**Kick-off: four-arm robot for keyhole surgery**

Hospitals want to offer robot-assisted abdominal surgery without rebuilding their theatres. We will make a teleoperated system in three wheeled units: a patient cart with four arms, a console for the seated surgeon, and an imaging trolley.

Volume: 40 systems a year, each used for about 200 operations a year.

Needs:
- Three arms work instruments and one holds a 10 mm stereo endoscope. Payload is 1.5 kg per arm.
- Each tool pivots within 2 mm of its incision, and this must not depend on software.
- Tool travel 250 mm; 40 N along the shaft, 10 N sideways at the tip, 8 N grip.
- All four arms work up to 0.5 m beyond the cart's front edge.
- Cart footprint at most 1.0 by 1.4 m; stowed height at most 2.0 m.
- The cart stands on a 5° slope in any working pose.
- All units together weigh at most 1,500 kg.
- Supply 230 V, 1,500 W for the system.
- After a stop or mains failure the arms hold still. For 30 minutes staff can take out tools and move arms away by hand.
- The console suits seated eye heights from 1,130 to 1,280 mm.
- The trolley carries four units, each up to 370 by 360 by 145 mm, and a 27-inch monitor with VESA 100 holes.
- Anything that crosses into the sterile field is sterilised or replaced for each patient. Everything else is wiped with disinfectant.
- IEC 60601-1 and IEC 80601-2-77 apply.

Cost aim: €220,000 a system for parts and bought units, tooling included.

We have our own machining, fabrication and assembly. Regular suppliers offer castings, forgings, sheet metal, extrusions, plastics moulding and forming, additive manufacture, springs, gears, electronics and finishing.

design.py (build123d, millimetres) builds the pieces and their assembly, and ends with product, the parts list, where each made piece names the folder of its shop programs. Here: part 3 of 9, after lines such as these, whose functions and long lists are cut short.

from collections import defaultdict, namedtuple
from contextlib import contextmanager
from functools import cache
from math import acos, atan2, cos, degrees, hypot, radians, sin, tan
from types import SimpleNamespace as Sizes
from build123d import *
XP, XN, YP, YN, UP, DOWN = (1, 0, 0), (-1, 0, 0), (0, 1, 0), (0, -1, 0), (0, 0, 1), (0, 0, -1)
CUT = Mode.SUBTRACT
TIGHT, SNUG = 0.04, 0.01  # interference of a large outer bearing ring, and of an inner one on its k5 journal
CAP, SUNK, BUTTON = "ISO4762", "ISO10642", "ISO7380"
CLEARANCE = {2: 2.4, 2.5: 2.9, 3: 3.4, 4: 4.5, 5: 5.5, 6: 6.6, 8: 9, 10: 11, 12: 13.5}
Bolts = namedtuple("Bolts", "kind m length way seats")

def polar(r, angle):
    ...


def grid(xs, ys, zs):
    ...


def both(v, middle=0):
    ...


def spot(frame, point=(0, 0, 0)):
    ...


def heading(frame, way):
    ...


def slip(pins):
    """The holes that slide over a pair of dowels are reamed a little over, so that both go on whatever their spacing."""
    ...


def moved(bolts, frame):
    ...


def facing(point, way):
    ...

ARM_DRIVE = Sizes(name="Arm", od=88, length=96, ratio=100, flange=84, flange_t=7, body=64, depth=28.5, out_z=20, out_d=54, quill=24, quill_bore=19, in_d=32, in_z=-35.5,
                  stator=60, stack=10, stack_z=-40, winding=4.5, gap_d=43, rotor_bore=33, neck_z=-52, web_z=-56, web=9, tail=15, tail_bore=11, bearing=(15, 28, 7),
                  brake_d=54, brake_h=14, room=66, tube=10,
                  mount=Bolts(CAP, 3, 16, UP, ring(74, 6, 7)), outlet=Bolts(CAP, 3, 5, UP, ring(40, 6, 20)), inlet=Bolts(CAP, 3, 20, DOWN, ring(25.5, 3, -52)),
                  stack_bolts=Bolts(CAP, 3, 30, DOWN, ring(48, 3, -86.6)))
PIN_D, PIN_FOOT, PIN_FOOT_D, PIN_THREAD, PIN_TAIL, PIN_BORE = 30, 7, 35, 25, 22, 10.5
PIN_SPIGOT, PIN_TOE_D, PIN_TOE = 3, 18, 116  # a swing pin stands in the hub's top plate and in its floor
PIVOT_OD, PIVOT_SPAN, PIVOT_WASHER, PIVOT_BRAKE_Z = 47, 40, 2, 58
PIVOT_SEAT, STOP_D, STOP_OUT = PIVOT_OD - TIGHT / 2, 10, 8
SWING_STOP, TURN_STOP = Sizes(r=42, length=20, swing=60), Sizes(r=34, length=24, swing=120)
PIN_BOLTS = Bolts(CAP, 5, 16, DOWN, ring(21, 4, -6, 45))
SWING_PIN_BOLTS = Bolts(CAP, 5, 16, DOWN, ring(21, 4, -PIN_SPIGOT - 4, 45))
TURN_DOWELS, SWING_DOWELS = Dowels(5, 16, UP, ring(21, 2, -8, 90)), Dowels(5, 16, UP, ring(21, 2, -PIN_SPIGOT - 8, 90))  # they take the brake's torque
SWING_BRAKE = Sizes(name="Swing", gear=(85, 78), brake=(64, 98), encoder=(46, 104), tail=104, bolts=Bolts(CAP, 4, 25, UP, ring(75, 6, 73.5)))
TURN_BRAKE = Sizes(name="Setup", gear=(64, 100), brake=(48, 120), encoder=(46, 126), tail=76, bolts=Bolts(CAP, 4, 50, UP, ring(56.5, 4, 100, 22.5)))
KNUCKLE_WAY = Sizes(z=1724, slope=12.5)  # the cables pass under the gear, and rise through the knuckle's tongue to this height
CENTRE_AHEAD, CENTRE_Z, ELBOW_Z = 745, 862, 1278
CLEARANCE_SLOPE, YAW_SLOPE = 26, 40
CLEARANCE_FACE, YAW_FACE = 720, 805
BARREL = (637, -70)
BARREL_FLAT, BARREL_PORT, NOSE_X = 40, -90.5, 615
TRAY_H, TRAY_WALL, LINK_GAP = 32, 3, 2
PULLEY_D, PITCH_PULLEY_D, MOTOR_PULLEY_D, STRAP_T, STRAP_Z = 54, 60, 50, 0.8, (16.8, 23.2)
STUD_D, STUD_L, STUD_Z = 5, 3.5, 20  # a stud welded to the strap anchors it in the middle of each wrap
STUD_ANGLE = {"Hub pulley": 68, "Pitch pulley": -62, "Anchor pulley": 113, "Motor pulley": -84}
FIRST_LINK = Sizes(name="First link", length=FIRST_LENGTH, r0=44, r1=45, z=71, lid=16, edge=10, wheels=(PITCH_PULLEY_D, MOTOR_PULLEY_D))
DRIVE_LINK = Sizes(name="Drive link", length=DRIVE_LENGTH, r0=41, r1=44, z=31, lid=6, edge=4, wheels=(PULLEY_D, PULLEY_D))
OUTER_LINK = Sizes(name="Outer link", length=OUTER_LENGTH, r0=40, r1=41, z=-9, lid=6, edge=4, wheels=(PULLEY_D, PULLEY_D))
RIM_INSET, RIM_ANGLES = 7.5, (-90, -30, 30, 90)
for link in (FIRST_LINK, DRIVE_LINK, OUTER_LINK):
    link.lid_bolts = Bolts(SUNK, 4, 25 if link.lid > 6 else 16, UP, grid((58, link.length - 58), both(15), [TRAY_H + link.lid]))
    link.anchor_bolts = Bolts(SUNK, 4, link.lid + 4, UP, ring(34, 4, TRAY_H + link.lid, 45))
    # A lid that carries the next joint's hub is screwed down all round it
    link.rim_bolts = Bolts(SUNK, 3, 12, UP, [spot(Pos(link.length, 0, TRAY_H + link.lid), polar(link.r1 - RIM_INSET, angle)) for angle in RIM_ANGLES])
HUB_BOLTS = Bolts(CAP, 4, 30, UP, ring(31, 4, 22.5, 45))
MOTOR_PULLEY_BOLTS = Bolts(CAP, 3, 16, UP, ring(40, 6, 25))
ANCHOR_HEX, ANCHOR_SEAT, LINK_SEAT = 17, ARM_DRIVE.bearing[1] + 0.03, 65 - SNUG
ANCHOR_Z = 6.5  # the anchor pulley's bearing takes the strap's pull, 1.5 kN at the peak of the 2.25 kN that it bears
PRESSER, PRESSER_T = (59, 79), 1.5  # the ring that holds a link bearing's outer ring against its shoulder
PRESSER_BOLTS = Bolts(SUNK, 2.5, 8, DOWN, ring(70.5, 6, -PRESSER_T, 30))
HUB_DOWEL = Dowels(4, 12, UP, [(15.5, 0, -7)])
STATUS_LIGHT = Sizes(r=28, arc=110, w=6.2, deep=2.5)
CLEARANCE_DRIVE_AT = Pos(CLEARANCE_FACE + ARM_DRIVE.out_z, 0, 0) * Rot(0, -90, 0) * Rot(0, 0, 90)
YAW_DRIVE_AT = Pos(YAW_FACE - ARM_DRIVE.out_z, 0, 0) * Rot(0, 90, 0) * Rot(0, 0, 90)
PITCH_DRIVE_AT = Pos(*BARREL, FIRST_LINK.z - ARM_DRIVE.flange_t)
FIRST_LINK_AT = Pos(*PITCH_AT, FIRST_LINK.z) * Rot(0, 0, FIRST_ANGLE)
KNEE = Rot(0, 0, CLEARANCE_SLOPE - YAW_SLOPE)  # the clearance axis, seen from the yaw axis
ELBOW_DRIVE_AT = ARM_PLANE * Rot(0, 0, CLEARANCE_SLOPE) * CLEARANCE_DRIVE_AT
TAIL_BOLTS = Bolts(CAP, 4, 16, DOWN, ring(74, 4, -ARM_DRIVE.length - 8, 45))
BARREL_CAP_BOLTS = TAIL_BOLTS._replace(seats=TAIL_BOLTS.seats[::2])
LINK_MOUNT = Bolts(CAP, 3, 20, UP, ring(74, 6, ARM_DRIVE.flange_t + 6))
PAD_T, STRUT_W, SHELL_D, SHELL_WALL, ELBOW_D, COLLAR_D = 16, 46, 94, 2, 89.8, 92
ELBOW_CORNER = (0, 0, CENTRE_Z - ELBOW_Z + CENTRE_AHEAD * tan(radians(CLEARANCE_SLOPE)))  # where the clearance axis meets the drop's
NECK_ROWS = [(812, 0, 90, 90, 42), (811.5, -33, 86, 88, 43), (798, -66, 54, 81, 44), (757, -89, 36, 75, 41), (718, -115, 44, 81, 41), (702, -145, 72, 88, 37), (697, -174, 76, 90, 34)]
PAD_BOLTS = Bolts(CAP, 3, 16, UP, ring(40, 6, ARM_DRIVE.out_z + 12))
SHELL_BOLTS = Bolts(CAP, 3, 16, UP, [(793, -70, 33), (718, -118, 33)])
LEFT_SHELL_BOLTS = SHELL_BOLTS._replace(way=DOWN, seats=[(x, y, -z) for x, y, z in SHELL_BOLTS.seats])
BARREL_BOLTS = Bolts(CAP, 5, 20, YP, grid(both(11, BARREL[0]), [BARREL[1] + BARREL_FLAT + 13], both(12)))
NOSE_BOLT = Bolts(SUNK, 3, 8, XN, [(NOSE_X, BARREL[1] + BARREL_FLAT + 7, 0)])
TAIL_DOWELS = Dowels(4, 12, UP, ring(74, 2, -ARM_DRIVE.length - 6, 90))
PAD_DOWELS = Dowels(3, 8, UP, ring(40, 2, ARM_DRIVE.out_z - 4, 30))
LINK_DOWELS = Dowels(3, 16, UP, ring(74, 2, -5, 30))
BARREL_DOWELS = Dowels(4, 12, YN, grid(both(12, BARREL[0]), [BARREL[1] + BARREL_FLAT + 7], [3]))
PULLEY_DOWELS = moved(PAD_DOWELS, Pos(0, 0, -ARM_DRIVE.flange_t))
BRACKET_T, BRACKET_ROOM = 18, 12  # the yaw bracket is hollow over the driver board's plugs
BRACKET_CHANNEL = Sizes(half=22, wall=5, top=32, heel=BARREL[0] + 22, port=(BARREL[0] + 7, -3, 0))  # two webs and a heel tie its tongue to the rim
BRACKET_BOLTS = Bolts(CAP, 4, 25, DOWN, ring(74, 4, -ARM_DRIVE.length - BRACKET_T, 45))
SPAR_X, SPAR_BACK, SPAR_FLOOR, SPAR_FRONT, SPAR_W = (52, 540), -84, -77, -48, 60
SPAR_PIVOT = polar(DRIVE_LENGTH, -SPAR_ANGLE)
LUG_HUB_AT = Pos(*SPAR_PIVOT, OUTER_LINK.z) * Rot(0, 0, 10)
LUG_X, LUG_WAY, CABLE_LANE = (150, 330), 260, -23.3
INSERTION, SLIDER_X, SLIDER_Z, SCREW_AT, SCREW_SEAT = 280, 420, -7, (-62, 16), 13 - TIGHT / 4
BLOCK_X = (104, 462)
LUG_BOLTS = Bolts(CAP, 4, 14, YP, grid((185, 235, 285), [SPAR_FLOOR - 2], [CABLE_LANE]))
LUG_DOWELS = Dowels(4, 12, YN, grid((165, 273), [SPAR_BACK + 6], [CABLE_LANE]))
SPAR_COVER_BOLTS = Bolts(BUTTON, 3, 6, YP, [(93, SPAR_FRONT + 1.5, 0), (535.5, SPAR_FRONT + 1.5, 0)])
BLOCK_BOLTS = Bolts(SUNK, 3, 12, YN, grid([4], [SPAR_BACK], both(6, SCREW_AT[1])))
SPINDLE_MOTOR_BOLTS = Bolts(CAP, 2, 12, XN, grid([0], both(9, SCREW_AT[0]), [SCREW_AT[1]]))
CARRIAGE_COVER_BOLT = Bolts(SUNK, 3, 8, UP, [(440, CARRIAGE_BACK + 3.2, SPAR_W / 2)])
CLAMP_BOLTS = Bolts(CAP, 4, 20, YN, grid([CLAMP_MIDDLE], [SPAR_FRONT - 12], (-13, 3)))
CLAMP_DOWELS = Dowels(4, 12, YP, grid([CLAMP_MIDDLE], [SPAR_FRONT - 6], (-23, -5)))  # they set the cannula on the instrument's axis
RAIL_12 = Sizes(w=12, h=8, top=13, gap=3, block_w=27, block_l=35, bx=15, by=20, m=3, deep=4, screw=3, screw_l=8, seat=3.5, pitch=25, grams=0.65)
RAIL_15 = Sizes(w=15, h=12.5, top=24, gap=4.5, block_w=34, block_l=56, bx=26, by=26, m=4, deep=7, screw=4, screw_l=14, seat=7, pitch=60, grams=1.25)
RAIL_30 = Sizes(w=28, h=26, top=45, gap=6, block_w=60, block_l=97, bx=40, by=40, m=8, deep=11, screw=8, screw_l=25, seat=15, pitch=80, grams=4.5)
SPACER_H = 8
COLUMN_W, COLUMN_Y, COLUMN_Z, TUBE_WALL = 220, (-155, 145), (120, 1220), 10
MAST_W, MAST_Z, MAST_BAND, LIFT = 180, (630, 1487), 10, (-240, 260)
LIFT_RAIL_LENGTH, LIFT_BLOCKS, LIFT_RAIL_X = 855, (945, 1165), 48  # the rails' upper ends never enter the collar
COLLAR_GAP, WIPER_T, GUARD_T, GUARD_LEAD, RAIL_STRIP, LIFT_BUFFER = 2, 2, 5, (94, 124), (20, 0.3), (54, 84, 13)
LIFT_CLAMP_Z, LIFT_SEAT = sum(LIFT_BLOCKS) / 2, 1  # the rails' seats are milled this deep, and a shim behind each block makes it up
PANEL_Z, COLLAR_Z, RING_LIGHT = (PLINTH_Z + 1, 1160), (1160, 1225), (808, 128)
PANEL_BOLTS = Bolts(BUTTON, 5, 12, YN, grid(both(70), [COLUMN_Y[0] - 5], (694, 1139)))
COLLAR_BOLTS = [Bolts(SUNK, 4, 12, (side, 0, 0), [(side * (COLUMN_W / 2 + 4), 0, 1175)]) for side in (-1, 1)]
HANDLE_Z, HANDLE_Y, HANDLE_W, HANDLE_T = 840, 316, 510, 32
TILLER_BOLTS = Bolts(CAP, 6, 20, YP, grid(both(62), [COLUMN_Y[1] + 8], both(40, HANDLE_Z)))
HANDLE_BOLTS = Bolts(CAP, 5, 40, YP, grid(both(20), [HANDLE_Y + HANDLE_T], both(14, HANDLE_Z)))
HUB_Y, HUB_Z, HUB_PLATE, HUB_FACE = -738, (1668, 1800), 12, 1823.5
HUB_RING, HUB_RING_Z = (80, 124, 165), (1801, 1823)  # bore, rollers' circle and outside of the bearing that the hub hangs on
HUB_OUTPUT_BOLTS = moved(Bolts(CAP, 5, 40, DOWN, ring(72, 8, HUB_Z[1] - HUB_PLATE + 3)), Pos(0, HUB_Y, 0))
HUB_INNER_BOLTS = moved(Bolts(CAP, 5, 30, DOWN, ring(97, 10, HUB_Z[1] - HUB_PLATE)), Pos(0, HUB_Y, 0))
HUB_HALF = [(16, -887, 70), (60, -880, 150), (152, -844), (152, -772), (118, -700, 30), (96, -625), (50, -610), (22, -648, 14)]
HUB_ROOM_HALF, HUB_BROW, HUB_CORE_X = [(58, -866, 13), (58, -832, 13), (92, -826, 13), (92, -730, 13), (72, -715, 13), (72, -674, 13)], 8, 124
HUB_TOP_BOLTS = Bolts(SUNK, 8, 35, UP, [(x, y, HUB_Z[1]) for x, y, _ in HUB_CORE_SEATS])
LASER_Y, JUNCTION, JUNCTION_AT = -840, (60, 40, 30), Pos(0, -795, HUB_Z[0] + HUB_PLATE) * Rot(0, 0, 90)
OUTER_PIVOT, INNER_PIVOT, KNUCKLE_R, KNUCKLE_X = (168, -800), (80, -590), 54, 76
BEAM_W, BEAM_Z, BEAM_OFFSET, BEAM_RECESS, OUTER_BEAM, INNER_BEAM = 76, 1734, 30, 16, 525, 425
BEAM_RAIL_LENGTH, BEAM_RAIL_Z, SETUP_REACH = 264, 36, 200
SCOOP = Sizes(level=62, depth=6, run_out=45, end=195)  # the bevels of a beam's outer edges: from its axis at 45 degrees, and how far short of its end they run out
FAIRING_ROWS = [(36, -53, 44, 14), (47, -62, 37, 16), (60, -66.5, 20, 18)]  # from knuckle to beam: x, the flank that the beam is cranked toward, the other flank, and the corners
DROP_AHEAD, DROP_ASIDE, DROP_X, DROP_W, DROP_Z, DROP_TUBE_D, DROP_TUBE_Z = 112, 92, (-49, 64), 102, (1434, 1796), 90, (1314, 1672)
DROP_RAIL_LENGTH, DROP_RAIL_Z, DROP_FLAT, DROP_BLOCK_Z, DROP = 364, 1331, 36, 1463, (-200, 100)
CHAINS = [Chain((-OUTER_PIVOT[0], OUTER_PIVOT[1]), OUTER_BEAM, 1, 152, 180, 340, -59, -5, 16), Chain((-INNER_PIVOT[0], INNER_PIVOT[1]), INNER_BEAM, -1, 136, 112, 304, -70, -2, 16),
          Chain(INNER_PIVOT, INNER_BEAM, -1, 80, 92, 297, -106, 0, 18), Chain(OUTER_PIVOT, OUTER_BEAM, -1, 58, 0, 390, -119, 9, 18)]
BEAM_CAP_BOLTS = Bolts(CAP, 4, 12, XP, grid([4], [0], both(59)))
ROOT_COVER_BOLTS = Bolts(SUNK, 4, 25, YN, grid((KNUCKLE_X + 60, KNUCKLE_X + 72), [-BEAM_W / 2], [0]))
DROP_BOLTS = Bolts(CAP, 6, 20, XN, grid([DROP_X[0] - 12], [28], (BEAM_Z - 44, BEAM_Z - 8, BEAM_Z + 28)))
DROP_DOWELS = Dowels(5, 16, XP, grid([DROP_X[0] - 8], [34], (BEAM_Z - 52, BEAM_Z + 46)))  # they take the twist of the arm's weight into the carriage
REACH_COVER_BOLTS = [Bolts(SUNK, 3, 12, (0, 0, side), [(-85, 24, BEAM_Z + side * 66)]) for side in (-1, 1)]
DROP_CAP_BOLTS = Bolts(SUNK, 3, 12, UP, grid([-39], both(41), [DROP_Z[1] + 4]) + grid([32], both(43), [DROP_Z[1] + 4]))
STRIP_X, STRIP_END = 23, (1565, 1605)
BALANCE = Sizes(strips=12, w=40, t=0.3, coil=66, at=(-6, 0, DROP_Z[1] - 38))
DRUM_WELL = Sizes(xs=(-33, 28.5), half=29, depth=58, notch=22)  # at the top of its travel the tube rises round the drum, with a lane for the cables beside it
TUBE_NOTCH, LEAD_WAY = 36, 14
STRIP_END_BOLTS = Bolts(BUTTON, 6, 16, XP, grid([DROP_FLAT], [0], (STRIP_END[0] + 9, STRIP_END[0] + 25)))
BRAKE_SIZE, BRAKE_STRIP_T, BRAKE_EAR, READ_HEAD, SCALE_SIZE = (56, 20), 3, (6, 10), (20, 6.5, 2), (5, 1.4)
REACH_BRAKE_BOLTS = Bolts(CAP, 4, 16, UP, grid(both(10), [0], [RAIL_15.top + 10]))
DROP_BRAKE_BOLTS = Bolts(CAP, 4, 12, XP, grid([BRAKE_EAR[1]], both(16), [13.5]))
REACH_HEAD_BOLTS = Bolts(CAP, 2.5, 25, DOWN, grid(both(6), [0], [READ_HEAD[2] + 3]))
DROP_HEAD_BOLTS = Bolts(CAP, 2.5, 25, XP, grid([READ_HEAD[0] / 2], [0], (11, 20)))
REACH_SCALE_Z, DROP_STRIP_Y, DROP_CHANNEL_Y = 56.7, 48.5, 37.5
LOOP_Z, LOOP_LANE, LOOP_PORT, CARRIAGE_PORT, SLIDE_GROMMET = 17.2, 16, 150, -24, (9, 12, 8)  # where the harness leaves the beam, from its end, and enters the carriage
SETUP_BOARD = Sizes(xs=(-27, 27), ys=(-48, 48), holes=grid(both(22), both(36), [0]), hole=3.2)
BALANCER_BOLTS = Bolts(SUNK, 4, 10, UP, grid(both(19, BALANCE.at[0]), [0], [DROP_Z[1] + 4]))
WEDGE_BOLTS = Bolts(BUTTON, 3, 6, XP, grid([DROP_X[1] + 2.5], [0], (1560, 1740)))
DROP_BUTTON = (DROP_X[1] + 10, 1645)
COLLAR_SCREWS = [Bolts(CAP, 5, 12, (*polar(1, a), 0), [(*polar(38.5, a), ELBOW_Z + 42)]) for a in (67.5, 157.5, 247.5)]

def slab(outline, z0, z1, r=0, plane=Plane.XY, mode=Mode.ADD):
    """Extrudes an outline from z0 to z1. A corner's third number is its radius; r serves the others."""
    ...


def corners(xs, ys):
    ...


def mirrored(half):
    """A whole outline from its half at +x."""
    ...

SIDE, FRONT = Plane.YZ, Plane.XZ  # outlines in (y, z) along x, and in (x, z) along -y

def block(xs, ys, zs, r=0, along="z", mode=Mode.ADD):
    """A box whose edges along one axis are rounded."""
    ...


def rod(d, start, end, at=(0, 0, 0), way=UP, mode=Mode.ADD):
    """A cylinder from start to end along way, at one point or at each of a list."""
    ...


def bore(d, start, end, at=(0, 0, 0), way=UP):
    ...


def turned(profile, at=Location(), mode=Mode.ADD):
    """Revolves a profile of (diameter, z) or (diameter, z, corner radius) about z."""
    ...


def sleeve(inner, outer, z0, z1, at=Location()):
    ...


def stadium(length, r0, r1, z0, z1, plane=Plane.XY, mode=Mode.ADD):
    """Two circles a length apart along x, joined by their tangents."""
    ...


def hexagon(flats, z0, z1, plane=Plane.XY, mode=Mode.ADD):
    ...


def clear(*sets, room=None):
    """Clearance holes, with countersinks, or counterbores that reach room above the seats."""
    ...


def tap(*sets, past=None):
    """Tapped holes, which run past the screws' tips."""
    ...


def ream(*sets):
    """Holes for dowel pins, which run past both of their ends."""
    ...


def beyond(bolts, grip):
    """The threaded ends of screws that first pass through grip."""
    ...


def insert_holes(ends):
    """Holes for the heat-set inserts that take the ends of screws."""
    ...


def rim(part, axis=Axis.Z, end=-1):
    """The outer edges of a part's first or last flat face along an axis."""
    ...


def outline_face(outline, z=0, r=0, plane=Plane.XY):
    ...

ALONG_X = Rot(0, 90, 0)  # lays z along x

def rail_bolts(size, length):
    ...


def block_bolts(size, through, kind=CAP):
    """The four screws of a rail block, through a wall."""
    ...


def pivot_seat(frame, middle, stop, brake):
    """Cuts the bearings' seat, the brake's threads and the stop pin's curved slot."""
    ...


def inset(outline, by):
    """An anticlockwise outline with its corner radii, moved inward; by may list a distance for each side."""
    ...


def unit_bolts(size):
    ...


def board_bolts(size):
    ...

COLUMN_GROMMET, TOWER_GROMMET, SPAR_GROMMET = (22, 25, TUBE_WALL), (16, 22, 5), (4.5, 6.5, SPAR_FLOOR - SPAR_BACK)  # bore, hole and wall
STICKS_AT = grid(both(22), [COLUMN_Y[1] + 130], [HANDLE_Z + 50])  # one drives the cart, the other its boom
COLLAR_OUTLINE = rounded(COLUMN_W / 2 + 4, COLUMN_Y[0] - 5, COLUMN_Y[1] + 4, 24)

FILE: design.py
def mast_way(gap, zs):
    """Cuts the outline of the mast and its two rails, with a gap all round."""
    block(both(MAST_W / 2 + gap), both(MAST_W / 2 + gap), zs, 20 + gap, mode=CUT)
    for x in both(LIFT_RAIL_X):
        block(both(RAIL_30.w / 2 + gap, x), (0, MAST_W / 2 - LIFT_SEAT + RAIL_30.h + gap), zs, mode=CUT)


def make_column_collar():
    z0, z1 = COLLAR_Z
    with BuildPart() as collar:
        slab(COLLAR_OUTLINE, z0, z1)
        chamfer(rim(collar), 2)
        block(both(COLUMN_W / 2 + 0.3), (COLUMN_Y[0] - 0.3, COLUMN_Y[1] + 0.3), (z0, COLUMN_Z[1]), 20, mode=CUT)
        mast_way(COLLAR_GAP, COLLAR_Z)
        bore(3, z0, z1, (*GUARD_LEAD, 0))
        clear(*COLLAR_BOLTS)
    return collar.part


def make_mast_wiper():
    zs = (COLLAR_Z[1], COLLAR_Z[1] + WIPER_T)
    with BuildPart() as wiper:  # it keeps spilt fluid out of the column
        slab(inset(COLLAR_OUTLINE, 2), *zs)
        mast_way(0.1, zs)
        bore(3, *zs, (*GUARD_LEAD, 0))
    return wiper.part


def make_collar_guard():
    zs = (COLLAR_Z[1] + WIPER_T, COLLAR_Z[1] + WIPER_T + GUARD_T)
    with BuildPart() as mat:  # a hand on it stops the lift from lowering; at the lowest the neck stays 27 above it, clear of a finger (ISO 13854)
        slab(inset(COLLAR_OUTLINE, 2), *zs)
        chamfer(rim(mat), 4)
        mast_way(COLLAR_GAP, zs)
    return mat.part


def make_column_panel():
    (z0, z1), (z, d) = PANEL_Z, RING_LIGHT
    with BuildPart() as panel:
        slab(mirrored([(44, z0), (44, z0 + 40, 60), (82, z0 + 110, 90), (82, z1)]), -COLUMN_Y[0], 5 - COLUMN_Y[0], plane=FRONT)
        bore(7, 0, 5, (0, COLUMN_Y[0], z - d / 2 + 4), YN)
        clear(PANEL_BOLTS)
    return panel.part


def make_tiller():
    y = COLUMN_Y[1]
    with BuildPart() as tiller:
        block(both(75), (y, y + 8), both(55, HANDLE_Z), 12, "y")
        slab([(y, HANDLE_Z - 50), (HANDLE_Y, HANDLE_Z - 28, 6), (HANDLE_Y, HANDLE_Z + 50, 20), (y, HANDLE_Z + 50)], -48, 48, plane=SIDE)
        block(both(42), (y, HANDLE_Y - 20), (HANDLE_Z - 22, HANDLE_Z + 45), 6, "y", CUT)
        bore(22.3, 40, 50, (0, y + 80, HANDLE_Z))
        bore(12, -10, 0, STICKS_AT)
        clear(TILLER_BOLTS)
        insert_holes(beyond(HANDLE_BOLTS, HANDLE_T))
    return tiller.part


def make_handle():
    half, plane = HANDLE_W / 2, Plane(origin=(0, HANDLE_Y, HANDLE_Z), x_dir=XP, z_dir=YP)
    with BuildPart() as handle:
        slab(mirrored([(40, -48, 300), (half, -38, 32), (half, 38, 32), (40, 48, 300)]), 0, HANDLE_T, plane=plane)
        for side in (-1, 1):
            slab([(side * 70, -16, 12), (side * (half - 28), -10, 9), (side * (half - 28), 10, 9), (side * 70, 16, 12)], 0, HANDLE_T, plane=plane, mode=CUT)
        fillet(handle.faces().filter_by(Axis.Y).edges(), 8)
        clear(HANDLE_BOLTS)
    return handle.part


def make_stop_button():
    with BuildPart() as button:
        turned([(0, -42), (22.3, -42), (22.3, 0), (29.5, 0), (29.5, 11), (18, 11), (18, 20), (40, 20), (40, 36, 10), (0, 39)])
    return button.part


def pin_frame(chain):
    """A swing pin hangs from the hub's top plate; its x points at the stop pin."""
    return Pos(*chain.pivot, HUB_Z[1] - HUB_PLATE) * Rot(0, 0, chain.middle + 180) * Rot(180, 0, 0)


def hub_outline(z0, z1):
    """The hub seen from above, with a round ear at each pivot."""
    with BuildSketch(Plane.XY.offset(z0)) as sketch:
        add(outline_face(mirrored(HUB_HALF)))
        with Locations(*[chain.pivot for chain in CHAINS]):
            Circle(KNUCKLE_R)
        fillet([v for v in sketch.vertices() if any(abs(hypot(v.X - x, v.Y - y) - KNUCKLE_R) < 0.01 and abs(v.Y - y) > 1 for (x, y), *_ in CHAINS)], 13)
    extrude(sketch.sketch, amount=z1 - z0, dir=UP)


def hub_brow(play=0):
    """The part of the housing's front that rises to the top, ahead of the top plate."""
    front = [(x, y + HUB_BROW + play, *r) for x, y, *r in HUB_HALF[:2]]
    return mirrored([*front, (HUB_CORE_X + 8, -852 + HUB_BROW + play, 10), (HUB_CORE_X + 8, -900)])


def make_hub_top():
    z0, z1 = HUB_Z[1] - HUB_PLATE, HUB_Z[1]
    with BuildPart() as plate:
        hub_outline(z0, z1)
        slab(hub_brow(0.2), z0, z1, mode=CUT)
        rod(112, z1, HUB_RING_Z[0], (0, HUB_Y, 0))
        rod(HUB_RING[0] - 0.03, z1, HUB_FACE, (0, HUB_Y, 0))
        bore(30, z0, HUB_FACE, (0, HUB_Y, 0))
        clear(HUB_OUTPUT_BOLTS, HUB_INNER_BOLTS, HUB_TOP_BOLTS, room=3)
        for chain in CHAINS:
            bore(PIN_FOOT_D, 0, PIN_SPIGOT, spot(pin_frame(chain)))
            clear(moved(SWING_PIN_BOLTS, pin_frame(chain)), room=7)
            ream(moved(SWING_DOWELS, pin_frame(chain)))
            bore(STOP_D, 0, HUB_PLATE, spot(pin_frame(chain), (SWING_STOP.r, 0, 0)))
    return plate.part


def make_hub_housing():
    (z0, z1), floor, under = HUB_Z, HUB_Z[0] + HUB_PLATE, HUB_Z[1] - HUB_PLATE
    with BuildPart(mode=Mode.PRIVATE) as walls:
        slab(mirrored(HUB_HALF), floor, z1 - 2)  # the brow ends where the cutter still reaches the floor
        block(both(HUB_CORE_X), (-900, -600), (floor, z1), mode=Mode.INTERSECT)
        bore(2 * KNUCKLE_R + 6, floor, z1, [(*chain.pivot, 0) for chain in CHAINS])
        with BuildPart(mode=Mode.PRIVATE) as top_room:
            block(both(200), (-900, -500), (under, z1))
            slab(hub_brow(), under, z1, mode=CUT)
        add(top_room.part, mode=CUT)
    with BuildPart() as housing:  # front, floor and lower ears are one smooth piece, screwed on from above
        hub_outline(z0, floor)
        fillet(rim(housing, end=0), 6)
        add(walls.part)
        slab(mirrored(HUB_ROOM_HALF), floor, z1, mode=CUT)
        for chain in CHAINS:  # cable channels
            x, y = chain.pivot[0], chain.pivot[1] - HUB_Y
            inward = Plane(origin=(*chain.pivot, 0), x_dir=(-x, -y, 0), z_dir=UP)
            stadium(hypot(x, y) - 84, 13, 13, z0 + 3, z1, Plane(inward.location * Pos(40, 0, 0)), CUT)
            bore(PIN_TOE_D, z0 + 3, floor, (*chain.pivot, 0))
        bore(12.1, z0, floor, (0, LASER_Y, 0))
        tap(moved(unit_bolts(JUNCTION), JUNCTION_AT), HUB_TOP_BOLTS)
    return housing.part


# ================================================================ Setup chains
SWING_PIVOT = Pos(0, 0, HUB_Z[1] - HUB_PLATE) * Rot(180, 0, 0)
BEAM_SECTION = [(-BEAM_W / 2, -66, 3), (BEAM_W / 2, -66, 18), (BEAM_W / 2, 66, 18), (-BEAM_W / 2, 66, 3)]
DROP_RAILS = [Plane(origin=(DROP_FLAT, y, DROP_RAIL_Z), x_dir=UP, z_dir=XP).location for y in both(17.5)]
DROP_BLOCK_BOLTS = [moved(block_bolts(RAIL_15, 4, SUNK), at * Pos(DROP_BLOCK_Z - DROP_RAIL_Z, 0, 0)) for at in DROP_RAILS]
RAIL_SEAT = BEAM_RECESS - BEAM_W / 2
CARRIAGE_FACE = DROP_ASIDE + RAIL_SEAT - RAIL_15.top
REACH_CARRIAGE_BOLTS = [moved(block_bolts(RAIL_15, 10), Plane(origin=(-DROP_AHEAD, DROP_ASIDE + RAIL_SEAT, z), x_dir=XP, z_dir=YN).location) for z in both(BEAM_RAIL_Z, BEAM_Z)]
REACH_BRAKE_AT, REACH_HEAD_AT = (Plane(origin=(x - DROP_AHEAD, DROP_ASIDE + RAIL_SEAT, BEAM_Z + z), x_dir=XP, z_dir=YN).location for x, z in ((-4, 0), (0, REACH_SCALE_Z)))
DROP_BRAKES_AT = [Plane(origin=(0, side * DROP_STRIP_Y, DROP_TUBE_Z[1] - BRAKE_EAR[0]), x_dir=UP, z_dir=(0, -side, 0)).location for side in (-1, 1)]
DROP_HEAD_AT = Plane(origin=(32.5, DROP_CHANNEL_Y, DROP_TUBE_Z[1] + READ_HEAD[0] / 2), x_dir=UP, z_dir=YN).location
SETUP_BOARD_AT = Plane(origin=(-95, CARRIAGE_FACE - 10 - SPACER_H, BEAM_Z), x_dir=XP, z_dir=YN).location
CARRIAGE_PORT_AT = facing((CARRIAGE_PORT - DROP_AHEAD, CARRIAGE_FACE - 10, BEAM_Z + LOOP_LANE), YN)


def beam_bolts(y=0, z=0):
    return Bolts(SUNK, 8, 25, YN, grid((KNUCKLE_X + 14, KNUCKLE_X + 42), [y + RAIL_SEAT], both(34, z)))


def beam_rails(length):
    return [Plane(origin=(length - BEAM_RAIL_LENGTH - 6, RAIL_SEAT, z), x_dir=XP, z_dir=YN).location for z in both(BEAM_RAIL_Z)]

def knuckle_body(crank, z0, z1, play=0, mode=Mode.ADD):
    y, end = crank * BEAM_OFFSET, KNUCKLE_X + 56
    low, high = y + RAIL_SEAT + 8 - play, y + 28 + play
    flanks = [[(0, low)], [(KNUCKLE_X - 8, high, 20), (30, 36 + play)]] if crank < 0 else [[(30, -36 - play), (KNUCKLE_X - 12, low, 20)], [(45, high, 30), (0, 50)]]
    with BuildSketch(Plane.XY.offset(z0)) as sketch:
        add(outline_face([*flanks[0], (end, low, 3), (end, high, 3), *flanks[1]]))
        with Locations(Rot(0, 0, 180)):
            Circle(KNUCKLE_R + play)
        fillet([v for v in sketch.vertices() if abs(hypot(v.X, v.Y) - KNUCKLE_R - play) < 0.01 and v.X > 1 - KNUCKLE_R], 14)
    extrude(sketch.sketch, amount=z1 - z0, dir=UP, mode=mode)


def make_knuckle(crank):
    z0, z1, y = HUB_Z[0] + HUB_PLATE + 2, HUB_Z[1] - HUB_PLATE - 2, crank * BEAM_OFFSET
    low = y + RAIL_SEAT + 8
    with BuildPart() as knuckle:  # its tongue reaches into the beam
        knuckle_body(crank, z0, z1)
        pivot_seat(SWING_PIVOT, 180, SWING_STOP, SWING_BRAKE)
        bore(88, z0, z1 + 2 - PIVOT_BRAKE_Z)
        tap(beam_bolts(y, BEAM_Z))
        bore(14, -125, 5, (KNUCKLE_X + 56, low + 14, KNUCKLE_WAY.z), heading(Rot(0, -KNUCKLE_WAY.slope, 0), XP))
    return knuckle.part


def make_fairing(crank):
    y, half = crank * BEAM_OFFSET, (HUB_Z[1] - HUB_Z[0]) / 2
    rows = [(x, *sorted((-crank * a, -crank * b)), r, r) for x, a, b, r in FAIRING_ROWS] + [(KNUCKLE_X, *both(BEAM_W / 2, y), 4, 24)]
    sections = [outline_face([(y0, BEAM_Z - half, r0), (y1, BEAM_Z - half, r1), (y1, BEAM_Z + half, r1), (y0, BEAM_Z + half, r0)], x, plane=SIDE) for x, y0, y1, r0, r1 in rows]
    with BuildPart() as fairing:  # it carries the knuckle's round into the beam's flanks, level with the hub's ears
        loft(sections)
        bore(2 * KNUCKLE_R + 2, HUB_Z[0] - 1, HUB_Z[1] + 1)
        knuckle_body(crank, *both(half - HUB_PLATE - 1.9, BEAM_Z), 0.15, CUT)
        block((0, KNUCKLE_X), (y + RAIL_SEAT + 7.85, y + 28.15), both(half - HUB_PLATE - 1.9, BEAM_Z), mode=CUT)  # it slides on over the tongue
    return fairing.part


def make_beam(length):
    xs, end, top = (KNUCKLE_X, length), length - SCOOP.end, SCOOP.level + SCOOP.depth
    with BuildPart() as beam:
        slab(BEAM_SECTION, *xs, plane=SIDE)
        block(xs, (-BEAM_W, RAIL_SEAT), both(61), 2, "x", CUT)
        slab([(RAIL_SEAT + 8, -52.3, 0.5), (34, -52.3, 5), (34, 52.3, 5), (RAIL_SEAT + 8, 52.3, 0.5)], *xs, plane=SIDE, mode=CUT)
        for turn in (-45, -135):
            slab([(0, SCOOP.level), (end - SCOOP.run_out, SCOOP.level), (end, top), (0, top)], -40, 40, plane=Plane(Rot(turn, 0, 0) * FRONT.location), mode=CUT)
        clear(beam_bolts())
        tap(ROOT_COVER_BOLTS, moved(BEAM_CAP_BOLTS, Pos(length, 0, 0)), *[moved(rail_bolts(RAIL_15, BEAM_RAIL_LENGTH), at) for at in beam_rails(length)])
        bore(SLIDE_GROMMET[1], 0, 9, (length - LOOP_PORT, RAIL_SEAT, -LOOP_Z), YP)
    return beam.part


def make_root_cover():
    with BuildPart() as cover:
        block((KNUCKLE_X, KNUCKLE_X + 78), (-BEAM_W / 2, RAIL_SEAT), both(58.5))
        for side in (-1, 1):
            block((KNUCKLE_X + 3, KNUCKLE_X + 75), (3 - BEAM_W / 2, RAIL_SEAT), both(24, side * 31.5), mode=CUT)
        clear(ROOT_COVER_BOLTS)
    return cover.part


def make_beam_cap():
    with BuildPart() as cap:
        slab([(y, z, max(r, 14)) for y, z, r in BEAM_SECTION], 0, 20, plane=SIDE)
        fillet(rim(cap, Axis.X), 13)
        block((0, 15), both(28), both(50), 10, "x", CUT)
        clear(BEAM_CAP_BOLTS, room=20)
    return cap.part


def make_reach_carriage():
    x0, x1 = -DROP_AHEAD - 35, DROP_X[0]
    with BuildPart() as carriage:
        block((x0, x1), (2, CARRIAGE_FACE), both(60, BEAM_Z))
        block((x0 - 20, x1 - 12), (0, CARRIAGE_FACE - 10), both(54, BEAM_Z), 4.2, "y", CUT)
        clear(DROP_BOLTS, *REACH_CARRIAGE_BOLTS, moved(REACH_BRAKE_BOLTS, REACH_BRAKE_AT))
        tap(*REACH_COVER_BOLTS, moved(REACH_HEAD_BOLTS, REACH_HEAD_AT), past=3)
        tap(moved(board_bolts(SETUP_BOARD), SETUP_BOARD_AT), past=4)
        bore(SLIDE_GROMMET[1], 0, 10, spot(CARRIAGE_PORT_AT), YP)
        bore(11, -12, 0, (x1, 14, BEAM_Z + 46), XP)
        ream(DROP_DOWELS)
    return carriage.part


def make_strip(length, width, t):
    with BuildPart() as strip:
        block((0, length), both(width / 2), (0, t))
    return strip.part


def make_slide_brake(ears):
    length, width = BRAKE_SIZE
    with BuildPart() as brake:  # its magnet draws the floating, lined pole face onto the strip; the coil cancels the field
        block(both(length / 2), both(width / 2), (BRAKE_STRIP_T, RAIL_15.top), width / 2 - 1)
        if ears:
            block(BRAKE_EAR, both(20.5), (9, 18), 2, "x")
        clear(DROP_BRAKE_BOLTS) if ears else tap(REACH_BRAKE_BOLTS, past=1)
    return brake.part


def make_read_head():
    length, width, gap = READ_HEAD
    with BuildPart() as head:
        block(both(length / 2), both(width / 2), (gap, RAIL_15.top))
        clear(REACH_HEAD_BOLTS, DROP_HEAD_BOLTS, room=3)
    return head.part


def make_reach_cover():
    x0, x1, back = -DROP_AHEAD - 85, DROP_X[0] - 0.3, DROP_ASIDE - BEAM_W / 2 - 3
    with BuildPart() as cover:
        slab([(x0, back), (x0, -2, 8), (x1, -2), (x1, back)], *both(66, BEAM_Z))
        block((x0 + 3, x1), (1, back), both(63, BEAM_Z), mode=CUT)
        for bolts in REACH_COVER_BOLTS:
            rod(14, -5.9, -1, bolts.seats, bolts.way)
        clear(*REACH_COVER_BOLTS)
    return cover.part


DROP_SECTION = [(DROP_X[0], -DROP_W / 2, 10), (DROP_X[1], -DROP_W / 2, 8), (DROP_X[1], DROP_W / 2, 8), (DROP_X[0], DROP_W / 2, 10)]


def make_drop_housing():
    with BuildPart() as housing:
        slab(DROP_SECTION, *DROP_Z)
        half = [(-46, -46.5, 46), (14, -46.5, 20), (27, -DROP_CHANNEL_Y, 6), (DROP_X[1] - 4, -DROP_CHANNEL_Y, 1)]
        slab([*half, *[(x, -y, r) for x, y, r in reversed(half)]], *DROP_Z, mode=CUT)
        block(both(BRAKE_SIZE[1] / 2 + 0.6), both(DROP_STRIP_Y), DROP_Z, 0.5, mode=CUT)
        bore(13, 0, 30, [(x, y, z + rise) for x, y, z in STRIP_END_BOLTS.seats for rise in (0, DROP[1])], XP)  # the spring's screws are fitted and checked through these
        clear(*DROP_BLOCK_BOLTS)
        tap(DROP_BOLTS, DROP_CAP_BOLTS, WEDGE_BOLTS)
        ream(slip(DROP_DOWELS))
        bore(11, 0, 12, (DROP_X[0], 14, BEAM_Z + 46), XP)
        bore(5.5, -5, 0, (DROP_X[1], 0, 1775), XP)
    return housing.part


def make_drop_cap():
    with BuildPart() as cap:
        slab(DROP_SECTION, DROP_Z[1], DROP_Z[1] + 4)
        clear(DROP_CAP_BOLTS, BALANCER_BOLTS)
    return cap.part


def make_drop_wedge():
    x, (z0, z1) = DROP_X[1], DROP_Z
    with BuildPart() as wedge:
        slab([(x, z0), (x + 2, z0), (x + 22, 1660, 200), (x + 22, z1 + 4, 8), (x, z1 + 4)], -43, 43, plane=FRONT)
        slab([(x, 1500), (x + 5, 1500), (x + 19, 1660), (x + 19, z1), (x, z1)], -40, 40, plane=FRONT, mode=CUT)
        for seat, height in zip(WEDGE_BOLTS.seats, (9, 18)):
            rod(11, -2.5, height, seat, XP)
        clear(WEDGE_BOLTS, room=25)
        bore(12, -45, 45, (DROP_BUTTON[0], 0, DROP_BUTTON[1]), YP)
    return wedge.part


def make_release_button():
    with BuildPart() as button:
        turned([(0, -18), (12, -18), (12, 0), (18, 0), (18, 3, 1), (11, 3), (11, 6, 2), (0, 6)])
    return button.part


def make_balancer():
    (x, _, z), half, top = BALANCE.at, BALANCE.w / 2, DROP_Z[1]
    with BuildPart() as pack:  # the drum runs on ball bearings in a stirrup
        block(both(24, x), both(half + 3.5), (top - 9, top))
        block(both(7, x), both(half + 3.5), (z - 8, top - 4), 3, "y")
        bore(BALANCE.coil + 1.5, *both(half + 0.5), BALANCE.at, YP)
        rod(8, *both(half + 1), BALANCE.at, YP)
        rod(BALANCE.coil, *both(half), BALANCE.at, YP)
        block(both(24, x), both(3, LEAD_WAY), (top - 2, top), mode=CUT)  # way of the release buttons' leads
        tap(BALANCER_BOLTS, past=1)
    return pack.part


def make_strip_end():
    with BuildPart() as end:
        rod(65, *STRIP_END)
        block((20, 40), both(12), STRIP_END, mode=Mode.INTERSECT)
        block((20, 24.5), both(BALANCE.w / 2 + 1), STRIP_END)
        tap(STRIP_END_BOLTS, past=4)
    return end.part


def make_drop_profile():
    with BuildPart() as tube:
        rod(DROP_TUBE_D, *DROP_TUBE_Z)
        block((DROP_FLAT, 50), both(40), DROP_TUBE_Z, mode=CUT)
        bore(65, *DROP_TUBE_Z)
    return tube.part


def make_drop_tube():
    top = DROP_TUBE_Z[1]
    with BuildPart() as tube:
        add(make_drop_profile())
        bore(66, DROP_TUBE_Z[0], DROP_TUBE_Z[0] + 23)  # the turn collar's seat
        tap(*[moved(rail_bolts(RAIL_15, DROP_RAIL_LENGTH), at) for at in DROP_RAILS], past=5)
        block(both(BRAKE_SIZE[1] / 2 + 0.3), both(DROP_TUBE_D), both(TUBE_NOTCH, top), 5.2, "y", CUT)
        block(DRUM_WELL.xs, both(DRUM_WELL.half), (top - DRUM_WELL.depth, top), 6.2, mode=CUT)
        block((-DROP_TUBE_D, 0), both(DRUM_WELL.notch), (top - TUBE_NOTCH, top), mode=CUT)
        tap(moved(DROP_HEAD_BOLTS, DROP_HEAD_AT), *[moved(DROP_BRAKE_BOLTS, at) for at in DROP_BRAKES_AT], past=3.5)
        clear(STRIP_END_BOLTS)
        clear(*COLLAR_SCREWS, room=8)
    return tube.part


def make_turn_collar():
    with BuildPart() as collar:
        turned([(0, 2), (COLLAR_D - 1, 2), (COLLAR_D, 2.5), (COLLAR_D, 36), (65.9, 36), (65.9, PIVOT_BRAKE_Z - 0.5), (64.9, PIVOT_BRAKE_Z), (0, PIVOT_BRAKE_Z)])
        pivot_seat(Location(), 0, TURN_STOP, TURN_BRAKE)
        tap(*[moved(bolts, Pos(0, 0, -ELBOW_Z)) for bolts in COLLAR_SCREWS], past=4)
    return collar.part


# ================================================================ Arms
def make_elbow_blank():
    with BuildPart() as blank:
        turned([(0, 0), (ELBOW_D, 0), (ELBOW_D, -78, 43), (44, -91), (0, -91)])
    return blank.part


def make_elbow():
    seat = Plane(ELBOW_DRIVE_AT * Pos(0, 0, -ARM_DRIVE.length))
    with BuildPart() as elbow:
        add(make_elbow_blank())
        split(bisect_by=seat, keep=Keep.BOTTOM)
        clear(PIN_BOLTS, room=90)
        clear(moved(TAIL_BOLTS, ELBOW_DRIVE_AT), room=60)
        low = moved(TAIL_BOLTS, ELBOW_DRIVE_AT)
        bore(11, 0, 60, sorted(low.seats, key=lambda seat: seat[2])[:2], low.way)  # the lower two open out of the round end
        ream(TURN_DOWELS, moved(slip(TAIL_DOWELS), ELBOW_DRIVE_AT))
        bore(PIN_BORE, -60, 0)
        bore(60, -16, 0, tuple(seat.origin), tuple(seat.z_dir))  # room for the harness to turn
        slab(corners((0, 43), both(12.5)), -6, 0, 4.2, seat, CUT)  # the screws' holes open into this
        slab(corners((0, 41), both(6)), -14, 0, 4.2, seat, CUT)
        bore(STOP_D, STOP_OUT - TURN_STOP.length - 1, 0, (TURN_STOP.r, 0, 0))
    return elbow.part


def make_elbow_cover():
    ahead = Vector(heading(ELBOW_DRIVE_AT, UP))
    legs = [(Vector(UP), -ELBOW_CORNER[2]), (ahead, (ELBOW_DRIVE_AT.position - Vector(ELBOW_CORNER)).length)]

    def solid(d):
        """Two round legs that meet in a mitre inside the bend, and in a ball outside it."""
        pieces = []
        for (way, length), (other, _) in zip(legs, reversed(legs)):
            leg = Solid.make_cylinder(d / 2, length, Plane(origin=ELBOW_CORNER, x_dir=YP, z_dir=way))
            pieces.append(leg.split(Plane(origin=ELBOW_CORNER, z_dir=way - other)))
        half_disc = Plane(origin=ELBOW_CORNER, x_dir=YP, z_dir=DOWN) * Face(Wire([Edge.make_circle(d / 2, start_angle=0, end_angle=180), Edge.make_line((-d / 2, 0), (d / 2, 0))]))
        return pieces[0].fuse(Solid.revolve(half_disc, 90 - CLEARANCE_SLOPE, Axis(ELBOW_CORNER, YP)), pieces[1])

    outside, inside = solid(SHELL_D), solid(SHELL_D - 2 * SHELL_WALL)
    with BuildPart() as cover:  # one skin over the elbow and the clearance drive, whose screws are reached through it
        add(outside)
        add(inside, mode=CUT)
        tail = moved(TAIL_BOLTS, ELBOW_DRIVE_AT)
        bore(8.5, 0, 70, sorted(tail.seats, key=lambda seat: seat[2])[:2], tail.way)
        for x, y, z in (seat for seat in TAIL_BOLTS.seats if seat[0] > 0):  # the upper two are notches in its rim
            slab(corners((x - 4.25, x + 40), both(4.25, y)), z - 70, z, 4.2, Plane(ELBOW_DRIVE_AT), CUT)
    return cover.part


def make_shoulder_strut():
    knee = lambda u, v, r: (*spot(KNEE, (CLEARANCE_FACE + u, v, 0))[:2], r)
    with BuildPart() as strut:  # of steel: the whole arm hangs on it, and the shoulder leaves it little depth
        slab([(YAW_FACE, 27, 1), (YAW_FACE, -38, 11), knee(-PAD_T, 55, 12), knee(-PAD_T, -27, 3), knee(0, -27, 1), knee(0, 36, 11), (YAW_FACE + PAD_T, -61, 30), (YAW_FACE + PAD_T, 27, 3)], *both(STRUT_W / 2))
        for frame in (YAW_DRIVE_AT, KNEE * CLEARANCE_DRIVE_AT):
            clear(moved(PAD_BOLTS, frame), room=5)
            ream(moved(PAD_DOWELS, frame))
            middle = spot(frame, (0, 0, ARM_DRIVE.out_z + PAD_T / 2))
            bore(18, *both(PAD_T / 2), middle, heading(frame, UP))
            bore(10.5, 0, STRUT_W, middle)
        tap(SHELL_BOLTS, LEFT_SHELL_BOLTS)
    return strut.part


@cache
def shoulder_skin():
    """Yaw cap and clearance boss, and the waisted neck that flows into both."""
    caps = ((YAW_DRIVE_AT, 50, 14), (KNEE * CLEARANCE_DRIVE_AT, 41, 12))

    def solid(wall):
        d = SHELL_D - 2 * wall
        sections = [outline_face(corners(both(w / 2 - wall), both(t / 2 - wall)), r=14 - wall, plane=Plane(origin=(x, y, 0), x_dir=UP, z_dir=(*polar(1, slope), 0))) for x, y, slope, w, t in NECK_ROWS]
        with BuildPart() as skin:
            loft(sections)
            for at, depth, r in caps:
                turned([(0, 0.6), (d, 0.6), (d, depth - wall, r - wall), (0, depth - wall)], at * Rot(0, 0, 180))
        return skin.part

    outside, inside = solid(0), solid(SHELL_WALL)
    with BuildPart() as shell:
        add(outside)
        add(inside, mode=CUT)
    return shell.part


def make_shoulder_shell(rear):
    """The seam runs slantwise through the neck, from under the yaw drive to over the clearance drive."""
    top, low = Vector(YAW_FACE - ARM_DRIVE.out_z - 2, -SHELL_D / 2 + 2, 0), Vector(spot(KNEE, (CLEARANCE_FACE + ARM_DRIVE.out_z + 2, SHELL_D / 2 - 2, 0)))
    gap = (top - low).normalized().cross(Vector(UP)) * (0.1 if rear else -0.1)
    seam = [top + Vector(0, 120), top, top + Vector(8, -14), low + Vector(heading(KNEE, (-8, 14, 0))), low, low + Vector(heading(KNEE, (0, -120, 0)))]
    far = 600 if rear else 900
    with BuildPart() as shell:
        add(shoulder_skin())
        slab([*[tuple(p + gap)[:2] for p in seam], (far, seam[-1].Y), (far, seam[0].Y)], -SHELL_D, SHELL_D, mode=CUT)
        frame, xs, ys = (Location(), (top.X - 5, YAW_FACE), (-65, 0)) if rear else (KNEE, (CLEARANCE_FACE, CLEARANCE_FACE + 30), (0, 65))
        slab(corners(xs, ys), *both(STRUT_W / 2 + 0.3), plane=Plane(frame), mode=CUT)  # in the crook, where it slides over the strut
        if rear:
            bore(SHELL_D + 1, CLEARANCE_FACE, CLEARANCE_FACE + 40, way=heading(KNEE, XP))
        for bolts in (SHELL_BOLTS, LEFT_SHELL_BOLTS):
            bolt = bolts._replace(seats=[bolts.seats[not rear]])
            rod(10, -10, 5.5, bolt.seats, bolt.way)
            clear(bolt, room=10)
    return shell.part


def make_mirror(part, about):
    with BuildPart() as other:
        add(part.mirror(about))
    return other.part


def make_yaw_bracket():
    flat, face, size = BARREL[1] + BARREL_FLAT, YAW_FACE - ARM_DRIVE.out_z - ARM_DRIVE.length, BRACKET_CHANNEL
    with BuildPart() as bracket:
        rod(82, face - BRACKET_T, face, way=XP)
        block((NOSE_X + 3, face - BRACKET_T), (flat, size.top), both(size.half))
        block((NOSE_X - 10, size.heel), (flat + 13, size.top), both(size.half - size.wall), 6.2, "y", CUT)
        bore(12, -size.half, 0, size.port)
        bore(ARM_DRIVE.room, face - BRACKET_ROOM, face, way=XP)
        bore(17, size.heel, face, way=XP)
        clear(moved(BRACKET_BOLTS, YAW_DRIVE_AT), BARREL_BOLTS)
        ream(moved(slip(TAIL_DOWELS), YAW_DRIVE_AT), BARREL_DOWELS)
        tap(NOSE_BOLT)
    return bracket.part


def make_nose_cover():
    end, foot = YAW_FACE - ARM_DRIVE.out_z, BARREL[1]
    arch = lambda half: [(foot - 20, -half), (half, -half, half - 0.1), (half, half, half - 0.1), (foot - 20, half)]
    with BuildPart() as cover:  # one hood over the yaw drive and its bracket, whose flanks run down into the pitch barrel
        slab(arch(SHELL_D / 2), NOSE_X, end, plane=SIDE)
        fillet(rim(cover, Axis.X, 0).sort_by(Axis.Y)[1:], 7)
        slab(arch(ARM_DRIVE.od / 2 + 0.2), NOSE_X + 3, end, plane=SIDE, mode=CUT)
        slab([(NOSE_X - 1, foot), (BARREL[0] + 52, foot, 12), (end - 25, -8, 60), (end + 1, -4), (end + 1, foot - 30), (NOSE_X - 1, foot - 30)], -SHELL_D, SHELL_D, mode=CUT)
        bore(ARM_DRIVE.od + 0.8, -SHELL_D, SHELL_D, (*BARREL, 0))
        clear(NOSE_BOLT)
    return cover.part


def make_barrel_cap():
    z = -ARM_DRIVE.length
    with BuildPart() as cap:
        turned([(88, z), (88, z - 23, 7), (0, z - 23), (0, z - 20), (64, z - 20), (64, z)])
        clear(BARREL_CAP_BOLTS, room=16)
    return cap.part


def make_link_tray(link):
    end = (link.length, 0, 0)
    with BuildPart() as tray:
        stadium(link.length, link.r0, link.r1, 0, TRAY_H)
        fillet(rim(tray, end=0), 3 if link is not FIRST_LINK else 2)
        stadium(link.length, link.r0 - TRAY_WALL, link.r1 - TRAY_WALL, 12, TRAY_H, mode=CUT)
        block((40, link.length - 46), both(link.r0 - 5), (TRAY_WALL, 12), 6, mode=CUT)
        rod(11, TRAY_WALL, TRAY_H, [(x, y, 0) for x, y, _ in link.lid_bolts.seats])
        tap(link.lid_bolts, PRESSER_BOLTS)
        bore(CLEARANCE[PRESSER_BOLTS.m], 0, PRESSER_T + 0.5, PRESSER_BOLTS.seats)  # so that the heads bear on the ring alone
        bore(4.5, 0, TRAY_WALL, tensioner_at(link))  # a key reaches the strap's tensioner here
        turned([(0, 0), (LINK_SEAT + 0.8, 0), (LINK_SEAT, 0.4), (LINK_SEAT, 10), (59, 10), (59, 12), (0, 12)], mode=CUT)
        if link is FIRST_LINK:
            bore(82, 6, 12, end)
            bore(ARM_DRIVE.body, 0, 6, end)
            clear(moved(LINK_MOUNT, FIRST_LINK_AT.inverse() * PITCH_DRIVE_AT))
            ream(moved(slip(LINK_DOWELS)._replace(length=20), FIRST_LINK_AT.inverse() * PITCH_DRIVE_AT))  # right through
        else:
            tip, wall = link.r1 - RIM_INSET - 3.5, link.r1 - TRAY_WALL
            for at in (Pos(*end) * Rot(0, 0, angle) for angle in RIM_ANGLES):
                slab([(tip, -3, 3), (wall + 1, -10), (wall + 1, 10), (tip, 3, 3)], 12, TRAY_H, plane=Plane(at))
                uprights = tray.edges().filter_by(Axis.Z)
                fillet([uprights.sort_by_distance(spot(at, (wall - 1, y, TRAY_H - 8)))[0] for y in both(8.5)], 3.5)
            tap(link.rim_bolts)
            bore(ANCHOR_SEAT, ANCHOR_Z, 12, end)
            bore(25.5, TRAY_WALL, ANCHOR_Z, end)
            block((link.length - 60, link.length), both(3.5), (TRAY_WALL, 12), mode=CUT)  # way of the flat cable
    return tray.part


def make_presser_ring():
    with BuildPart() as presser:
        sleeve(*PRESSER, -PRESSER_T, 0)
        clear(PRESSER_BOLTS)
    return presser.part


def lid_hub_at(link):
    return Pos(link.length, 0, TRAY_H + link.lid + LINK_GAP)


def hub_seat(at):
    """Adds the boss that a hub pulley is screwed to; at is the pulley's place."""
    rod(46, -LINK_GAP, 0, spot(at))
    bore(40.04, -1, 0, spot(at))
    bore(21, -18.5, 0, spot(at))
    tap(moved(HUB_BOLTS, at), past=10)
    ream(moved(HUB_DOWEL, at))


def status_arc(play, mode=Mode.ADD):
    size = STATUS_LIGHT
    with BuildSketch(Plane.XY.offset(TRAY_H + FIRST_LINK.lid - size.deep)) as slot:
        with BuildLine(mode=Mode.PRIVATE) as arc:
            CenterArc((0, 0), size.r, 180 - size.arc / 2, size.arc)
        SlotArc(arc.edge(), size.w - play)
    extrude(slot.sketch, amount=size.deep, dir=UP, mode=mode)


def make_status_light():
    with BuildPart() as light:
        status_arc(0.1)
    return light.part


def make_link_lid(link):
    top = TRAY_H + link.lid
    with BuildPart() as lid:
        stadium(link.length, link.r0, link.r1, TRAY_H, top)
        fillet(rim(lid), link.edge)
        block((72, link.length - 72), both(link.r0 - 10), (TRAY_H, top - 3), 9, mode=CUT)
        if link is FIRST_LINK:
            status_arc(0, CUT)
            bore(3.4, TRAY_H, top, (-STATUS_LIGHT.r, 0, 0))
        else:
            hub_seat(lid_hub_at(link))
            clear(link.rim_bolts)
        if link is not OUTER_LINK:
            block((-6, 85), both(6), (TRAY_H, TRAY_H + 3), 5.5, mode=CUT)  # way of the flat cable
            clear(link.anchor_bolts)
        clear(link.lid_bolts)
    return lid.part


def drum(d):
    """The rim of a strap pulley between its two flanges."""
    return [(d + 3, 14.5), (d + 3, 16), (d, 16), (d, 24), (d + 3, 24), (d + 3, 25)]


def stud_seat(piece, d):
    bore(STUD_D, d / 2 - STUD_L - 1.5, d / 2, (0, 0, STUD_Z), (*polar(1, STUD_ANGLE[piece]), 0))


def make_hub_pulley(d):
    with BuildPart() as pulley:
        turned([(21, -1), (39.2, -1), (40 + SNUG, -0.6), (40 + SNUG, 10), (46, 10), (46, 14.5), *drum(d), (40, 25), (40, 22.5), (21, 22.5)])
        clear(HUB_BOLTS)
        ream(HUB_DOWEL)
        stud_seat("Hub pulley" if d == PULLEY_D else "Pitch pulley", d)
    return pulley.part


def make_motor_pulley():
    with BuildPart() as pulley:
        turned([(14, 13), (MOTOR_PULLEY_D + 3, 13), *drum(MOTOR_PULLEY_D)[1:], (14, 25)])
        clear(MOTOR_PULLEY_BOLTS)
        ream(PULLEY_DOWELS)
        stud_seat("Motor pulley", MOTOR_PULLEY_D)
    return pulley.part


def make_anchor_pulley():
    top, shoulder = 2 * TRAY_H + DRIVE_LINK.lid + LINK_GAP - 0.2, ANCHOR_Z + ARM_DRIVE.bearing[2]
    with BuildPart() as pulley:
        turned([(10.5, ANCHOR_Z), (14.2, ANCHOR_Z), (15 + SNUG, ANCHOR_Z + 0.4), (15 + SNUG, shoulder), (18, shoulder), (18, 14.5), *drum(PULLEY_D), (20, 25), (20, top - 6), (10.5, top - 6)])
        hexagon(ANCHOR_HEX - 0.04, top - 6, top)
        bore(10.5, 0, top)
        stud_seat("Anchor pulley", PULLEY_D)
    return pulley.part


def make_anchor_plate():
    with BuildPart() as plate:
        rod(46, TRAY_H - 5, TRAY_H)
        hexagon(ANCHOR_HEX, TRAY_H - 5, TRAY_H, mode=CUT)
        tap(DRIVE_LINK.anchor_bolts)
    return plate.part


def tensioner_at(link):
    return link.length / 2, sum(link.wheels) / 4 + STRAP_T / 2, 0


def make_strap(link):
    (r0, r1), (x, y, _) = (d / 2 for d in link.wheels), tensioner_at(link)
    with BuildPart() as strap:
        stadium(link.length, r0 + STRAP_T, r1 + STRAP_T, *STRAP_Z)
        stadium(link.length, r0, r1, *STRAP_Z, mode=CUT)
        block(both(14, x), both(2.5, y), STRAP_Z, 1)  # the wedge tensioner that joins its ends
        hexagon(2, STRAP_Z[0], STUD_Z, Plane(origin=(x, y, 0)), CUT)
    return strap.part


# ---- Spar and carriage
SPAR_RAIL, SPAR_RAIL_LENGTH = Pos(SLIDER_X - INSERTION - 22.5, SPAR_FLOOR, SLIDER_Z) * Rot(-90, 0, 0), INSERTION + 45

SPAR_BLOCK = Pos(SLIDER_X, SPAR_FLOOR, SLIDER_Z) * Rot(-90, 0, 0)
SLIDER_BOLTS = moved(block_bolts(RAIL_12, 9), SPAR_BLOCK)
COVER_BOLTS = (CARRIAGE_COVER_BOLT, CARRIAGE_COVER_BOLT._replace(way=DOWN, seats=[(x, y, -z) for x, y, z in CARRIAGE_COVER_BOLT.seats]))


def make_spar():
    x0, x1 = SPAR_X
    with BuildPart() as spar:
        slab([(x0, SPAR_FRONT), (x0, SPAR_FRONT - 14, 5), (x0 + 38, SPAR_BACK, 20), (x1, SPAR_BACK, 8), (x1, SPAR_FRONT)], *both(SPAR_W / 2))
        block((99, x1 - 8), (SPAR_FLOOR, SPAR_FRONT), both(SPAR_W / 2 - 2.5), 4.5, "y", CUT)
        tap(moved(rail_bolts(RAIL_12, SPAR_RAIL_LENGTH), SPAR_RAIL), past=3)
        tap(SPAR_COVER_BOLTS)
        clear(LUG_BOLTS, room=2)
        ream(LUG_DOWELS, CLAMP_DOWELS)
        clear(CLAMP_BOLTS, room=30)
        clear(*[moved(BLOCK_BOLTS, Pos(x, 0, 0)) for x in BLOCK_X])
        bore(SPAR_GROMMET[1], SPAR_BACK, SPAR_FLOOR, (LUG_WAY, 0, CABLE_LANE), YP)
    return spar.part


def make_spar_lug():
    (x, y), top = SPAR_PIVOT, OUTER_LINK.z - LINK_GAP
    with BuildPart() as lug:  # it is smaller than the link's end, which carries it
        slab([(LUG_X[0], SPAR_BACK), (LUG_X[0], SPAR_BACK - 6, 3), (x - 14, y - 25, 26), (x + 20, y - 25, 25), (LUG_X[1], SPAR_BACK - 6, 3), (LUG_X[1], SPAR_BACK)], -SPAR_W / 2, top)
        hub_seat(LUG_HUB_AT)
        tap(LUG_BOLTS)
        ream(slip(LUG_DOWELS))
        bore(6.5, y + 6, SPAR_BACK, (LUG_WAY, 0, CABLE_LANE), YP)
    return lug.part


def make_spar_cover():
    with BuildPart() as cover:
        block((87, SPAR_X[1]), (SPAR_FRONT, SPAR_FRONT + 1.5), both(SPAR_W / 2), 2, "y")
        block((SLIDER_X - INSERTION - 22, SLIDER_X + 22), (SPAR_FRONT, 0), both(8, SLIDER_Z), 3, "y", CUT)
        clear(SPAR_COVER_BOLTS)
    return cover.part


def make_screw_block():
    y, z = SCREW_AT
    with BuildPart() as part:
        block((0, 8), (SPAR_FLOOR, y + 13), both(10.5, z))
        bore(SCREW_SEAT, 0, 8, (0, y, z), XP)  # grips a 686 bearing
        tap(BLOCK_BOLTS)
        clear(SPINDLE_MOTOR_BOLTS)
    return part.part


def make_spindle_motor():
    at = (0, *SCREW_AT)
    with BuildPart() as motor:
        rod(22, 8, 65, at, XP)
        rod(12.96, 5, 8, at, XP)
        bore(6.1, 5, 20, at, XP)
        tap(SPINDLE_MOTOR_BOLTS, past=1)
    return motor.part


def make_spindle_motor_shaft():
    with BuildPart() as shaft:  # ends in a clamp hub
        turned([(0, 19.9), (6, 19.9), (6, 4.9), (12, 4.9), (12, -10), (5, -10), (5, 0), (0, 0)], Pos(0, *SCREW_AT) * ALONG_X)
    return shaft.part
